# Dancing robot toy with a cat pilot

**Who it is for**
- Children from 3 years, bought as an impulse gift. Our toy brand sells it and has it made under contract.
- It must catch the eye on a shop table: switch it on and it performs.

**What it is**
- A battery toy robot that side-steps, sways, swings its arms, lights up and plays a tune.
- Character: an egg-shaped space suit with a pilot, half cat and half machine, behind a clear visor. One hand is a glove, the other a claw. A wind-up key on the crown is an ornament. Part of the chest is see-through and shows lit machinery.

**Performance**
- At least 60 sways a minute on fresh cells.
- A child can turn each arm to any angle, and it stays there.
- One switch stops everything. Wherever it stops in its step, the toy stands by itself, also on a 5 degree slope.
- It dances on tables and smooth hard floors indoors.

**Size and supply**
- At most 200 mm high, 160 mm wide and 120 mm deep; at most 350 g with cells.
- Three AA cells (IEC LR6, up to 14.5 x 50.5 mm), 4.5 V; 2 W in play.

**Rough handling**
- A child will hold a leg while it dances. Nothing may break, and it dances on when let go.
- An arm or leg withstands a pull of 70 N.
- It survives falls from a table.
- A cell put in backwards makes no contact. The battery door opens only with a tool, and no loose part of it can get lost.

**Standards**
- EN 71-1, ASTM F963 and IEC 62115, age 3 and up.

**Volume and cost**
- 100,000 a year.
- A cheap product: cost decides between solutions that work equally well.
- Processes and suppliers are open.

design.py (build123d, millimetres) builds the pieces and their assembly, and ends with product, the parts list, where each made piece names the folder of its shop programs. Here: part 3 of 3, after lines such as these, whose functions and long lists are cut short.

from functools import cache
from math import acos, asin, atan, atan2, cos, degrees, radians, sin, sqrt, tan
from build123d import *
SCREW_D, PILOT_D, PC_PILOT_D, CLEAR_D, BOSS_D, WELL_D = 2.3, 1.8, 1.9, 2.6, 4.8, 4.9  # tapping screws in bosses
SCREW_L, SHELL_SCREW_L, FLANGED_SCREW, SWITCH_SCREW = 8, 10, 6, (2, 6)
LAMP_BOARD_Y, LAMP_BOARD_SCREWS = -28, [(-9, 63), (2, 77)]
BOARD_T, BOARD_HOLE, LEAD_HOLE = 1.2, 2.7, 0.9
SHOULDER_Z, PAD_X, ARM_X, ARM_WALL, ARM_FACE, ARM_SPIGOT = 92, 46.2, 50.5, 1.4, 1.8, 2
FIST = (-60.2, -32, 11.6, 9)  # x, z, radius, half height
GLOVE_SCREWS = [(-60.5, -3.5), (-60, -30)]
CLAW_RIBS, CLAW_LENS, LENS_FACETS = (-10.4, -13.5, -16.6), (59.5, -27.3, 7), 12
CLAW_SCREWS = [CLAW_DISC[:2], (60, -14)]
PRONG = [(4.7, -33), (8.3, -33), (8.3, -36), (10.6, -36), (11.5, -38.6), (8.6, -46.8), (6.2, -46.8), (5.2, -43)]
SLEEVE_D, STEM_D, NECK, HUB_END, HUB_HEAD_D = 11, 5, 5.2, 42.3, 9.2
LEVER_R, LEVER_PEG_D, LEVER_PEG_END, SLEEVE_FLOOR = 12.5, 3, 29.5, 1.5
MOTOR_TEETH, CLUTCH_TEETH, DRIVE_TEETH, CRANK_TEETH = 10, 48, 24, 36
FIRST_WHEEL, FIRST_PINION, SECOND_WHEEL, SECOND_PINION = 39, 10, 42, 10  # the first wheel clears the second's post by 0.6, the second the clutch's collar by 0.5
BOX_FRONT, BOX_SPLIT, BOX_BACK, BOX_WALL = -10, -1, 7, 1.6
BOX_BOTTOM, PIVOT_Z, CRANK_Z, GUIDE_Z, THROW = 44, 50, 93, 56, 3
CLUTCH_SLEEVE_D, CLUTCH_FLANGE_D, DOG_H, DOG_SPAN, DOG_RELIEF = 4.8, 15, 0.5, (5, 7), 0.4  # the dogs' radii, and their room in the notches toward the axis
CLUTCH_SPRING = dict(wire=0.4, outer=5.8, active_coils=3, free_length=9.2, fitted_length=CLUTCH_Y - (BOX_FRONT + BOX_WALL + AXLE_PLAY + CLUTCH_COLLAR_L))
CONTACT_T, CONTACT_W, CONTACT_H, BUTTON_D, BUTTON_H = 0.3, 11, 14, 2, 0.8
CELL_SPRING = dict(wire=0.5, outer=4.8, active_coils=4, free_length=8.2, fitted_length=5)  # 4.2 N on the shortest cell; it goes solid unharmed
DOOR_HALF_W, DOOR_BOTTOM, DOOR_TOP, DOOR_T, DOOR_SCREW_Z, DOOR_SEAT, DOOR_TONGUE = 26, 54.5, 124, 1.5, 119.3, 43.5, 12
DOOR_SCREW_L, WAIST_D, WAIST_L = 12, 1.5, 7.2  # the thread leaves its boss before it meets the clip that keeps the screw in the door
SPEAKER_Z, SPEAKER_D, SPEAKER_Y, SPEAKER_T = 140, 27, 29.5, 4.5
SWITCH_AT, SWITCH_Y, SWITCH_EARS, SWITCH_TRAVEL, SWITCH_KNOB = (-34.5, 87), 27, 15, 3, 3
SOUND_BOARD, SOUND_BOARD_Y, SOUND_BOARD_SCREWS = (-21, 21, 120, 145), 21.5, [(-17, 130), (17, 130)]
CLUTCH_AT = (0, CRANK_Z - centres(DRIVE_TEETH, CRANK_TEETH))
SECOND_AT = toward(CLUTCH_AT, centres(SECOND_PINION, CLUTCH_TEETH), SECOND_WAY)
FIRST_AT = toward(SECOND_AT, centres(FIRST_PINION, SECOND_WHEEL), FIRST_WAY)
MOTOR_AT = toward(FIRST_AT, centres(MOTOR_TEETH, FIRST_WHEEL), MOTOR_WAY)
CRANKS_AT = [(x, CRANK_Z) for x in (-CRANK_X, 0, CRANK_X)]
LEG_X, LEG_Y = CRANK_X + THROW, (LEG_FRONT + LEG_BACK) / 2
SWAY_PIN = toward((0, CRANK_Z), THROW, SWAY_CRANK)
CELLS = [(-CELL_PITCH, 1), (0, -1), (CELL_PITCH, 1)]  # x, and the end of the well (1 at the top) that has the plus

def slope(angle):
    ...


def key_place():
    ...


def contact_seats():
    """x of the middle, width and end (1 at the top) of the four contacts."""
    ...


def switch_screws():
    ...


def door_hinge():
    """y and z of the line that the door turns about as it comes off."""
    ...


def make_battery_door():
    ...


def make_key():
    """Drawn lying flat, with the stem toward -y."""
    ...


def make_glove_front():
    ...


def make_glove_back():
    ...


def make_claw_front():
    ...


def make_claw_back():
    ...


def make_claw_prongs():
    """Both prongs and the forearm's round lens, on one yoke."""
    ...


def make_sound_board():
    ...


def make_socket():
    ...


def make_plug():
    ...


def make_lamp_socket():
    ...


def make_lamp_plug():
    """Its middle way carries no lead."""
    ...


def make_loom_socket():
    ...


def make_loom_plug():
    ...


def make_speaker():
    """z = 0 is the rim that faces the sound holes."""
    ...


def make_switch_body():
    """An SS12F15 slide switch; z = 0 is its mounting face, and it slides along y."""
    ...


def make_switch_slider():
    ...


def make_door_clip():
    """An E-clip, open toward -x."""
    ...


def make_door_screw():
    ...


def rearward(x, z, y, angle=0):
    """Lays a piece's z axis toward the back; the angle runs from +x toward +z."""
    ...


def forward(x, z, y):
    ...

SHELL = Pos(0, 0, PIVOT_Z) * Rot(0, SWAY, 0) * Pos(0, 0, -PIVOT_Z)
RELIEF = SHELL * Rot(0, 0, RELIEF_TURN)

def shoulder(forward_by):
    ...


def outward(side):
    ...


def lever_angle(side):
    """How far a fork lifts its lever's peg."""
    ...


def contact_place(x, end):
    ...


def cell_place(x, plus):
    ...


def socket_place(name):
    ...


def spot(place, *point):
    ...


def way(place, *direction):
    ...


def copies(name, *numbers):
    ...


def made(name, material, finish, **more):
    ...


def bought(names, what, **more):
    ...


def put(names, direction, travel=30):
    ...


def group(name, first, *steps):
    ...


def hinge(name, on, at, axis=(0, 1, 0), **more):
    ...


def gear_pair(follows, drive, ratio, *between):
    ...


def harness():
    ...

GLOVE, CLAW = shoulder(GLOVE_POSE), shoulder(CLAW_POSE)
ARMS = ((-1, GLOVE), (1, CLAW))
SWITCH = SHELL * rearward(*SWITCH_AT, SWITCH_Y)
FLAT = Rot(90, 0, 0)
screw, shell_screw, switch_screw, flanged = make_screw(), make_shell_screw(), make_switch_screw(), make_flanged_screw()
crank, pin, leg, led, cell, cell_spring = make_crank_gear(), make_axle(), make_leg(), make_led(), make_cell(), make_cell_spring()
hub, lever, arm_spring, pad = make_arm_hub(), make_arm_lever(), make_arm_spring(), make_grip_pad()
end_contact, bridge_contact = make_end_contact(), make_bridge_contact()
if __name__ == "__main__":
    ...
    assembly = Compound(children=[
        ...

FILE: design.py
        *[RELIEF * rearward(u, z, LAMP_BOARD_Y + BOARD_T) * screw for u, z in LAMP_BOARD_SCREWS],  # Lamp board screw
        SHELL * key_place() * FLAT * make_key(),  # Key-1
        GLOVE * make_glove_front(),  # Glove front-1
        GLOVE * make_glove_back(),  # Glove back-1
        *[GLOVE * rearward(x, z, ARM_SPIGOT + ARM_WALL) * screw for x, z in GLOVE_SCREWS],  # Glove screw
        CLAW * make_claw_front(),  # Claw front-1
        CLAW * make_claw_back(),  # Claw back-1
        CLAW * make_claw_prongs(),  # Claw prongs-1
        *[CLAW * rearward(x, z, ARM_SPIGOT + ARM_WALL) * screw for x, z in CLAW_SCREWS],  # Claw screw
        *[arm * outward(side) * hub for side, arm in ARMS],  # Arm hub
        *[shoulder(lever_angle(side)) * outward(side) * lever for side in (-1, 1)],  # Arm lever
        *[arm * outward(side) * Pos(0, 0, HUB_END) * arm_spring for side, arm in ARMS],  # Arm spring
        *[arm * outward(side) * Pos(0, 0, HUB_END) * Rot(180, 0, 0) * flanged for side, arm in ARMS],  # Hub screw
        SHELL * make_battery_door(),  # Battery door-1
        SHELL * rearward(0, DOOR_SCREW_Z, DOOR_SEAT + DOOR_T) * make_door_screw(),  # Door screw-1
        SHELL * forward(0, DOOR_SCREW_Z, DOOR_SEAT) * make_door_clip(),  # Door clip-1
        *[contact_place(x, end) * end_contact for x, width, end in contact_seats() if width == CONTACT_W],  # End contact
        *[contact_place(x, end) * bridge_contact for x, width, end in contact_seats() if width > CONTACT_W],  # Bridge contact
        *[cell_place(*at) * Pos(0, 0, -CELL_SPRING["fitted_length"]) * cell_spring for at in CELLS],  # Cell spring
        *[cell_place(*at) * cell for at in CELLS],  # Cell
        SWITCH * make_switch_body(),  # Switch body-1
        SWITCH * Pos(0, -SWITCH_TRAVEL / 2, 0) * make_switch_slider(),  # Switch slider-1
        *[SHELL * forward(x, z, SWITCH_Y - 0.5) * switch_screw for x, z in switch_screws()],  # Switch screw
        SHELL * forward(0, SPEAKER_Z, SPEAKER_Y) * make_speaker(),  # Speaker-1
        SHELL * forward(0, 0, SOUND_BOARD_Y + BOARD_T) * make_sound_board(),  # Sound board-1
        *[SHELL * forward(x, z, SOUND_BOARD_Y) * screw for x, z in SOUND_BOARD_SCREWS],  # Sound board screw
        socket_place("motor") * make_socket(),  # Socket-1
        socket_place("motor") * make_plug(),  # Plug-1
        socket_place("lamps") * make_lamp_socket(),  # Lamp socket-1
        socket_place("lamps") * make_lamp_plug(),  # Lamp plug-1
        socket_place("loom") * make_loom_socket(),  # Loom socket-1
        socket_place("loom") * make_loom_plug(),  # Loom plug-1
    ])

    WHITE, GREY, NATURAL, POM = "white plastic", "#8f939b plastic", "#f0ead6 plastic", "acetal (POM)"
    FRONT, BACK, BELOW = [0, -1, 0], [0, 1, 0], [0, 0, -1]
    ACROSS, UP = way(SHELL, 1, 0, 0), way(SHELL, 0, 0, 1)
    RATIO = FIRST_WHEEL / MOTOR_TEETH * SECOND_WHEEL / FIRST_PINION * CLUTCH_TEETH / SECOND_PINION * CRANK_TEETH / DRIVE_TEETH  # 118 to 1
    MOTOR_RPM, MOTOR_TORQUE, EFFICIENCY = 11000, 0.001, 0.65  # its speed under the dance's light load, and its rated torque in N m
    WIRE_MODULUS, GREASED = 70000, 0.2

    def clutch_torque(lift):
        """N m at the cranks with the dogs so far up their flanks; once it lifts, the wheel rubs on the spring too."""
        d, mean = CLUTCH_SPRING["wire"], CLUTCH_SPRING["outer"] - CLUTCH_SPRING["wire"]
        force = WIRE_MODULUS * d**4 / (8 * mean**3 * CLUTCH_SPRING["active_coils"]) * (CLUTCH_SPRING["free_length"] - CLUTCH_SPRING["fitted_length"] + lift)
        arm = DOG_SPAN[1] * slope(45 + degrees(atan(GREASED))) + (GREASED * mean / 2 if lift else 0)
        return round(force * arm * CRANK_TEETH / DRIVE_TEETH / 1000, 3)

    RATED, PEAK = (min(clutch_torque(lift), MOTOR_TORQUE * RATIO * EFFICIENCY) for lift in (0, DOG_H))

    SPRUNG = list(zip(copies("Cell spring", 1, 2, 3), ("Bridge contact-2", "Bridge contact-1", "End contact-2")))
    PLUGGED = {"Socket-1": "Plug-1", "Lamp socket-1": "Lamp plug-1", "Loom socket-1": "Loom plug-1"}

    def arm_steps(k, side, arm):
        inward = way(arm, -side, 0, 0)
        return [put(f"Arm lever-{k}", inward), put(f"Arm spring-{k}", inward), put(f"Hub screw-{k}", inward)]

    product = {
        "name": "Dancing Mecha Cat light-up toy robot",
        "yearly": 100000,

        "pieces": {
            **made("Front shell", "ABS", WHITE),
            **made("Rear shell", "ABS", WHITE),
            **made("Chest window", "PC", "#5a524a smoked clear"),
            **made("Hip pan", "ABS", WHITE),
            **made("Battery door", "ABS", WHITE),
            **made("Bezel", "ABS", GREY),
            **made("Visor", "PC", "clear"),
            **made("Backdrop", "card", "#d2722e paint"),
            **made("Pilot cat half", "ABS", WHITE),
            **made("Pilot mech half", "ABS", "#1488c8 plastic"),
            **made("Eye lens", "PC", "#1a22b0 plastic"),  # eye lens and prongs are tinted and let light through
            **made("Chest relief", "ABS", "#c9cdf0 plastic"),  # translucent
            **made("Key", "ABS", GREY),
            **made("Glove front", "ABS", WHITE),
            **made("Glove back", "ABS", WHITE),
            **made("Claw front", "ABS", GREY),
            **made("Claw back", "ABS", GREY),
            **made("Claw prongs", "PC", "#1c36e0 plastic"),
            **made("Arm hub", POM, NATURAL),
            **made("Arm lever", POM, NATURAL),
            **made("Arm spring", "stainless steel 304", "stainless steel"),
            **made("Leg", "ABS", WHITE),
            **made("Right shoe", "ABS", WHITE),
            **made("Left shoe", "ABS", GREY),
            **made("Right sole", "ABS", WHITE),
            **made("Left sole", "ABS", GREY),
            **made("Grip pad", "rubber", "black rubber"),
            **made("Gearbox front", "ABS", NATURAL),
            **made("Gearbox back", "ABS", NATURAL),
            **made("Motor cap", "ABS", NATURAL),
            **made("Motor pinion", POM, WHITE),
            **made("First gear", POM, WHITE),
            **made("Compound gear", POM, WHITE),
            **made("Clutch wheel", POM, WHITE),
            **made("Clutch pinion", POM, WHITE),
            **made("Clutch collar", POM, WHITE),
            **made("Clutch spring", "stainless steel 304", "stainless steel"),
            **made("Crank gear", POM, WHITE),
            **made("Axle", "cold-heading steel C10C", "nickel"),
            **made("Clutch axle", "cold-heading steel C10C", "nickel"),
            **made("Pivot pin", "cold-heading steel C10C", "nickel"),
            **made("End contact", "steel DC01", "nickel"),
            **made("Bridge contact", "steel DC01", "nickel"),
            **made("Cell spring", "spring steel", "nickel"),
            **made("Sound board", "FR4", "green"),
            **made("Lamp board", "FR4", "green"),
            **bought(["Motor case"], "130-size DC motor 4.5 V 2 W, 12000 rpm free, 1.2 A stalled, knurled shaft", material="steel", finish="zinc steel", grams=16),
            **bought(["Motor rotor"], "130-size DC motor 4.5 V 2 W, 12000 rpm free, 1.2 A stalled, knurled shaft", material="steel", finish="steel", grams=0.8),
            **bought(["Speaker"], "speaker 27 mm 8 ohm 0.5 W", material="steel", finish="black plastic", grams=5),
            **bought(["Switch body"], "slide switch SS12F15G10 50 V 0.5 A", material="steel", finish="zinc steel", grams=0.8),
            **bought(["Switch slider"], "slide switch SS12F15G10 50 V 0.5 A", material="PA6", finish="black plastic", grams=0.2),
            **bought(["Eye lamp", "Chest lamp"], "LED 5 mm, colour-changing, 20 mA", material="epoxy", finish="#8fa0ff plastic", grams=0.3),
            **bought(["Socket"], "JST PH connector header B2B-PH-K, 2 A", material="PA6", finish="white plastic", grams=0.12),
            **bought(["Plug"], "JST PH connector plug PHR-2, 2 A", material="PA6", finish="white plastic", grams=0.12),
            **bought(["Lamp socket"], "JST PH connector header B3B-PH-K, 2 A", material="PA6", finish="white plastic", grams=0.17),
            **bought(["Lamp plug"], "JST PH connector plug PHR-3, 2 A", material="PA6", finish="white plastic", grams=0.15),
            **bought(["Loom socket"], "JST PH connector header B6B-PH-K, 2 A", material="PA6", finish="white plastic", grams=0.32),
            **bought(["Loom plug"], "JST PH connector plug PHR-6, 2 A", material="PA6", finish="white plastic", grams=0.32),
            **bought(["Cell"], "CELL AA"),
            **bought(["Door clip"], f"DIN6799 {WAIST_D}"),
            **bought(["Gearbox screw", "Cap screw", "Sole screw", "Pilot screw", "Relief screw", "Lamp board screw", "Glove screw", "Claw screw", "Sound board screw"], f"TAPPING {SCREW_D}x{SCREW_L}"),
            **bought(["Shell screw"], f"TAPPING {SCREW_D}x{SHELL_SCREW_L}"),
            **bought(["Switch screw"], "TAPPING {}x{}".format(*SWITCH_SCREW)),
            **bought(["Door screw"], f"captive tapping screw {SCREW_D} x {DOOR_SCREW_L}", material="steel", finish="zinc steel", grams=0.4,
                     threads=[{"male": True, "d": SCREW_D, "pitch": -1, "from": [0, 0, -WAIST_L], "to": [0, 0, -DOOR_SCREW_L]}]),
            **bought(["Leg screw", "Hub screw"], f"washer-head tapping screw {SCREW_D} x {FLANGED_SCREW}", material="steel", finish="zinc steel", grams=0.45,
                     threads=[{"male": True, "d": SCREW_D, "pitch": -1, "from": [0, 0, 0], "to": [0, 0, -FLANGED_SCREW]}]),
        },
        "bodies": {
            "gearbox": ["Gearbox front-1"],
            "motor": ["Motor rotor-1", "Motor pinion-1"],
            "first gear": ["First gear-1"],
            "second gear": ["Compound gear-1"],
            "clutch": ["Clutch wheel-1", "Clutch pinion-1", "Clutch spring-1", "Clutch collar-1"],
            "right crank": ["Crank gear-1", "Leg screw-1"],
            "sway crank": ["Crank gear-2"],
            "left crank": ["Crank gear-3", "Leg screw-2"],
            "right leg": ["Leg-1", "Right shoe-1", "Right sole-1", "Grip pad-1", *copies("Sole screw", 1, 3)],
            "left leg": ["Leg-2", "Left shoe-1", "Left sole-1", "Grip pad-2", *copies("Sole screw", 2, 4)],
            "body": [
                *(f"{name}-1" for name in ("Hip pan", "Pivot pin", "Front shell", "Rear shell", "Chest window", "Bezel", "Visor", "Backdrop", "Pilot cat half", "Pilot mech half", "Eye lens", "Eye lamp",
                                           "Chest relief", "Lamp board", "Key", "Battery door", "Door screw", "Door clip", "Switch body", "Speaker", "Sound board")),
                *(copy for name in ("Pilot screw", "Relief screw", "Lamp board screw", "End contact", "Bridge contact", "Switch screw", "Sound board screw") for copy in copies(name, 1, 2)),
                *copies("Shell screw", 1, 2, 3, 4, 5, 6), *copies("Cell", 1, 2, 3), *copies("Cell spring", 1, 2, 3), *copies("Chest lamp", 1, 2, 3, 4),
                *PLUGGED, *PLUGGED.values(),
            ],
            "right shoulder": ["Arm lever-1"],
            "left shoulder": ["Arm lever-2"],
            "glove arm": ["Glove front-1", "Glove back-1", *copies("Glove screw", 1, 2), "Arm hub-1", "Arm spring-1", "Hub screw-1"],
            "claw arm": ["Claw front-1", "Claw back-1", "Claw prongs-1", *copies("Claw screw", 1, 2), "Arm hub-2", "Arm spring-2", "Hub screw-2"],
            "switch": ["Switch slider-1"],
        },
        "joins": [
            ["Motor pinion-1", "Motor rotor-1", "press"],
            ["Clutch collar-1", "Clutch pinion-1", "press"],
            ["Door clip-1", "Door screw-1", "snap"],  # onto the waist, which slides through it as the screw is undone
            ["Pivot pin-1", "Hip pan-1", "press"],  # knurled under its head
            *([name, "Front shell-1", "glue"] for name in ("Bezel-1", "Chest window-1")),  # at their pegs
            *([name, "Rear shell-1", "press"] for name in (*copies("End contact", 1, 2), *copies("Bridge contact", 1, 2))),  # barbed
            *([spring, plate, "solder"] for spring, plate in SPRUNG),
            ["Eye lens-1", "Pilot mech half-1", "glue"],
            ["Eye lamp-1", "Pilot mech half-1", "glue"],
            ["Speaker-1", "Rear shell-1", "glue"],
            ["Grip pad-1", "Right sole-1", "glue"],
            ["Grip pad-2", "Left sole-1", "glue"],
            *([lamp, "Lamp board-1", "solder"] for lamp in copies("Chest lamp", 1, 2, 3, 4)),
            # A plug holds by the friction of its contacts and pulls out again
            *(join for socket, plug in PLUGGED.items() for join in ([socket, "Sound board-1", "solder"], [plug, socket, "press"])),
        ],
        "joints": [
            hinge("sway crank", "gearbox", (0, 0, CRANK_Z)),
            *(hinge(name, "gearbox", (x, 0, z)) for name, (x, z) in (("right crank", CRANKS_AT[0]), ("left crank", CRANKS_AT[2]), ("clutch", CLUTCH_AT), ("second gear", SECOND_AT), ("first gear", FIRST_AT))),
            hinge("motor", "gearbox", (MOTOR_AT[0], BOX_FRONT, MOTOR_AT[1])),
            hinge("right leg", "right crank", (-LEG_X, LEG_Y, CRANK_Z)),
            hinge("left leg", "left crank", (LEG_X, LEG_Y, CRANK_Z)),
            hinge("body", "gearbox", (0, 0, PIVOT_Z)),
            hinge("right shoulder", "body", spot(SHELL, -PAD_X - 2, 0, SHOULDER_Z), ACROSS),
            hinge("left shoulder", "body", spot(SHELL, PAD_X + 2, 0, SHOULDER_Z), ACROSS),
            hinge("glove arm", "right shoulder", spot(SHELL, -ARM_X, 0, SHOULDER_Z), ACROSS, holds_by=["Arm lever-1", "Glove front-1"]),
            hinge("claw arm", "left shoulder", spot(SHELL, ARM_X, 0, SHOULDER_Z), ACROSS, holds_by=["Arm lever-2", "Claw front-1"]),
            {"name": "switch", "type": "slide", "on": "body", "moves": "switch", "at": spot(SWITCH, 0, 0, 0), "axis": UP, "range": [-SWITCH_TRAVEL, 0], "holds_by": ["Switch slider-1", "Switch body-1"]},
        ],
        "stops": [{"joint": "switch", "at": at, "between": ["Switch slider-1", "Switch body-1"]} for at in (-SWITCH_TRAVEL, 0)],
        "loops": [
            *({"between": [name, "gearbox"], "type": "slot", "at": [side * LEG_X, LEG_Y, GUIDE_Z], "axis": BACK, "along": [0, 0, 1]} for name, side in (("right leg", -1), ("left leg", 1))),
            {"between": ["body", "sway crank"], "type": "slot", "at": [SWAY_PIN[0], LEG_Y, SWAY_PIN[1]], "axis": BACK, "along": UP},
        ],
        "couples": [
            gear_pair("right crank", "sway crank", 1, "Crank gear-1", "Crank gear-2"),
            gear_pair("left crank", "sway crank", 1, "Crank gear-3", "Crank gear-2"),
            gear_pair("clutch", "sway crank", CRANK_TEETH / DRIVE_TEETH, "Clutch pinion-1", "Crank gear-2"),
            gear_pair("second gear", "clutch", CLUTCH_TEETH / SECOND_PINION, "Compound gear-1", "Clutch wheel-1"),
            gear_pair("first gear", "second gear", SECOND_WHEEL / FIRST_PINION, "First gear-1", "Compound gear-1"),
            gear_pair("motor", "first gear", FIRST_WHEEL / MOTOR_TEETH, "Motor pinion-1", "First gear-1"),
        ],
        "followers": [{"joint": name, "between": [f"Arm lever-{k}", "Gearbox front-1"], "pushed": True} for k, name in ((1, "right shoulder"), (2, "left shoulder"))],
        # At the cranks the dance takes about 14 mN m. The clutch's dogs start to climb at 35 and ride over at 41; motor and gearing give 77 at the
        # motor's rated load, and 56 on half-used cells. The cranks turn at 93 rpm, greased, and at 102 at most on fresh cells.
        "drives": [{"joint": "sway crank", "by": ["Motor case-1", "Motor rotor-1"], "rated": RATED, "peak": PEAK, "speed": round(MOTOR_RPM * 6 / RATIO)}],
        # It walks sideways: it rocks 7 degrees from foot to foot as the legs spread and close by 18 mm, and the pad of the foot that it leans on
        # grips. Each step carries it about 12 mm and twists it 12 degrees: round a ring 120 mm across, three times a minute. Switched off, it stands.
        "balances": True,
        # The hands are ornaments and carry nothing.
        "tools": [{"on": "Glove front-1", "at": spot(GLOVE, FIST[0], 0, FIST[1]), "payload_kg": 0}, {"on": "Claw prongs-1", "at": spot(CLAW, CLAW_LENS[0], 0, PRONG[5][1]), "payload_kg": 0}],
        "springs": [
            {"copy": f"Arm spring-{k}", "from": [name, spot(arm, side * HUB_END, 0, 0)], "to": [shoulder_name, spot(arm, side * (ARM_X - SLEEVE_FLOOR), 0, 0)]}
            for k, name, shoulder_name, (side, arm) in ((1, "glove arm", "right shoulder", ARMS[0]), (2, "claw arm", "left shoulder", ARMS[1]))
        ],
        # Fused rail: three AA cells, 4.5 V, 0.4 A in use, from the end contacts by Loom plug-1 (pins 5, 6) to the sound board's 2 A diode and 0.5 A resettable fuse.
        # Motor (0.3 A, 1.2 A at the start): on that rail through a 5.7 A MOSFET, by Plug-1, with a slack loop to the gearbox.
        # Switched rail, 0.21 A at most: through the 0.5 A slide switch on Loom plug-1 (pins 1, 2). It holds the MOSFET on, so the switch, the only stop, cuts the motor too.
        # Lamp board (50 mA): by Lamp plug-1 (pins 1, 3), with a resistor for each lamp and a pair on to the eye. Speaker (0.16 A pulses, 0.1 W): from the melody
        # chip's transistor through 18 ohm, by Loom plug-1 (pins 3, 4). No brakes, encoders or sensors.
        "cables": list(harness()),
        "order": [
            {"put": ["Gearbox front-1"]},
            put([*copies("Axle", 1, 2), "Clutch axle-1"], BACK),
            put("First gear-1", BACK),
            put("Compound gear-1", BACK),
            group("clutch", "Clutch pinion-1", put("Clutch wheel-1", FRONT), put("Clutch spring-1", FRONT), put("Clutch collar-1", FRONT)),
            put("@clutch", BACK),
            put("Crank gear-2", BACK),
            put(copies("Crank gear", 1, 3), BACK),
            put("Gearbox back-1", BACK),
            put(copies("Gearbox screw", 1, 2, 3, 4), FRONT),
            group("motor", ["Motor case-1", "Motor rotor-1"], put("Motor pinion-1", BACK)),
            put("@motor", FRONT),
            put("Motor cap-1", FRONT),
            put(copies("Cap screw", 1, 2), FRONT),
            put(copies("Leg", 1, 2), BACK),
            put(copies("Leg screw", 1, 2, 3, 4), BACK),
            put("Hip pan-1", BELOW, 60),
            put("Pivot pin-1", BACK, 50),
            group(
                "back", "Rear shell-1",
                put("End contact-1", BACK, 40),
                *(step for (spring, plate), (_, plus) in zip(SPRUNG, CELLS) for step in (group(f"sprung {plate}", plate, put(spring, way(SHELL, 0, 0, plus))), put(f"@sprung {plate}", BACK, 40))),
                put(["Switch body-1", "Switch slider-1"], FRONT, 50),
                put(copies("Switch screw", 1, 2), FRONT, 50),
                put("Speaker-1", FRONT, 50),
                group("sound", "Sound board-1", put(list(PLUGGED), FRONT)),
                put("@sound", FRONT, 50),
                put(copies("Sound board screw", 1, 2), FRONT, 50),
                put("Loom plug-1", FRONT, 50),
            ),
            put("@back", BACK, 60),
            put(["Plug-1", "Lamp plug-1"], FRONT, 50),  # Lamp plug-1 hangs on the front shell's lead, and goes in as that shell is offered up
            group("glove", "Glove front-1", put("Arm hub-1", way(GLOVE, *BACK)), put("Glove back-1", way(GLOVE, *BACK)), put(copies("Glove screw", 1, 2), way(GLOVE, *BACK)), *arm_steps(1, *ARMS[0])),
            put("@glove", FRONT, 60),
            group("claw", "Claw front-1", put(["Arm hub-2", "Claw prongs-1"], way(CLAW, *BACK)), put("Claw back-1", way(CLAW, *BACK)), put(copies("Claw screw", 1, 2), way(CLAW, *BACK)), *arm_steps(2, *ARMS[1])),
            put("@claw", FRONT, 60),
            put("Key-1", FRONT),
            group(
                "face", "Front shell-1",
                put("Backdrop-1", FRONT, 50),
                group("mech", "Pilot mech half-1", put("Eye lens-1", FRONT), put("Eye lamp-1", BACK)),
                put("Pilot cat half-1", FRONT, 50),
                put("@mech", FRONT, 50),
                put(copies("Pilot screw", 1, 2), BACK, 40),
                put("Visor-1", FRONT, 40),
                put("Bezel-1", FRONT, 40),
                group(
                    "chest", "Chest relief-1",
                    group("lamps", "Lamp board-1", put(copies("Chest lamp", 1, 2, 3, 4), way(RELIEF, *FRONT))),
                    put("@lamps", way(RELIEF, *BACK)),
                    put(copies("Lamp board screw", 1, 2), way(RELIEF, *BACK)),
                ),
                put("@chest", BACK, 60),
                put(copies("Relief screw", 1, 2), BACK, 50),
                put("Chest window-1", FRONT, 60),
            ),
            put("@face", FRONT, 70),
            put(copies("Shell screw", 1, 2, 3, 4, 5, 6), BACK, 60),
            *(step for k, name in ((1, "Right"), (2, "Left")) for step in (
                group(f"{name} foot", f"{name} shoe-1", put(f"{name} sole-1", BELOW), put(f"Sole screw-{k}", BELOW), put(f"Grip pad-{k}", BELOW)),
                put(f"@{name} foot", BELOW, 40),
                put(f"Sole screw-{k + 2}", BELOW),
            )),
            put(copies("Cell", 1, 2, 3), BACK, 40),
            group("door", "Battery door-1", put("Door screw-1", BACK), put("Door clip-1", ACROSS)),
            {"put": ["@door"], "turn": {"at": spot(SHELL, 0, *door_hinge()), "axis": ACROSS, "angle": -8}, "path": [way(SHELL, 0, 2.2, 3), [0, 30, 0]]},
        ],
        "show": [
            {"light": True, "seconds": 0.3},
            {"move": {"sway crank": 1080}, "seconds": 1.95, "steady": True},
            {"move": {"claw arm": -170, "glove arm": -60}, "seconds": 0.7},
            {"move": {"sway crank": 3240}, "seconds": 3.9, "steady": True},
        ],
        "spec": {"size": [140, 104, 178], "grams": 310, "volts": 4.5, "watts": 2},
    }
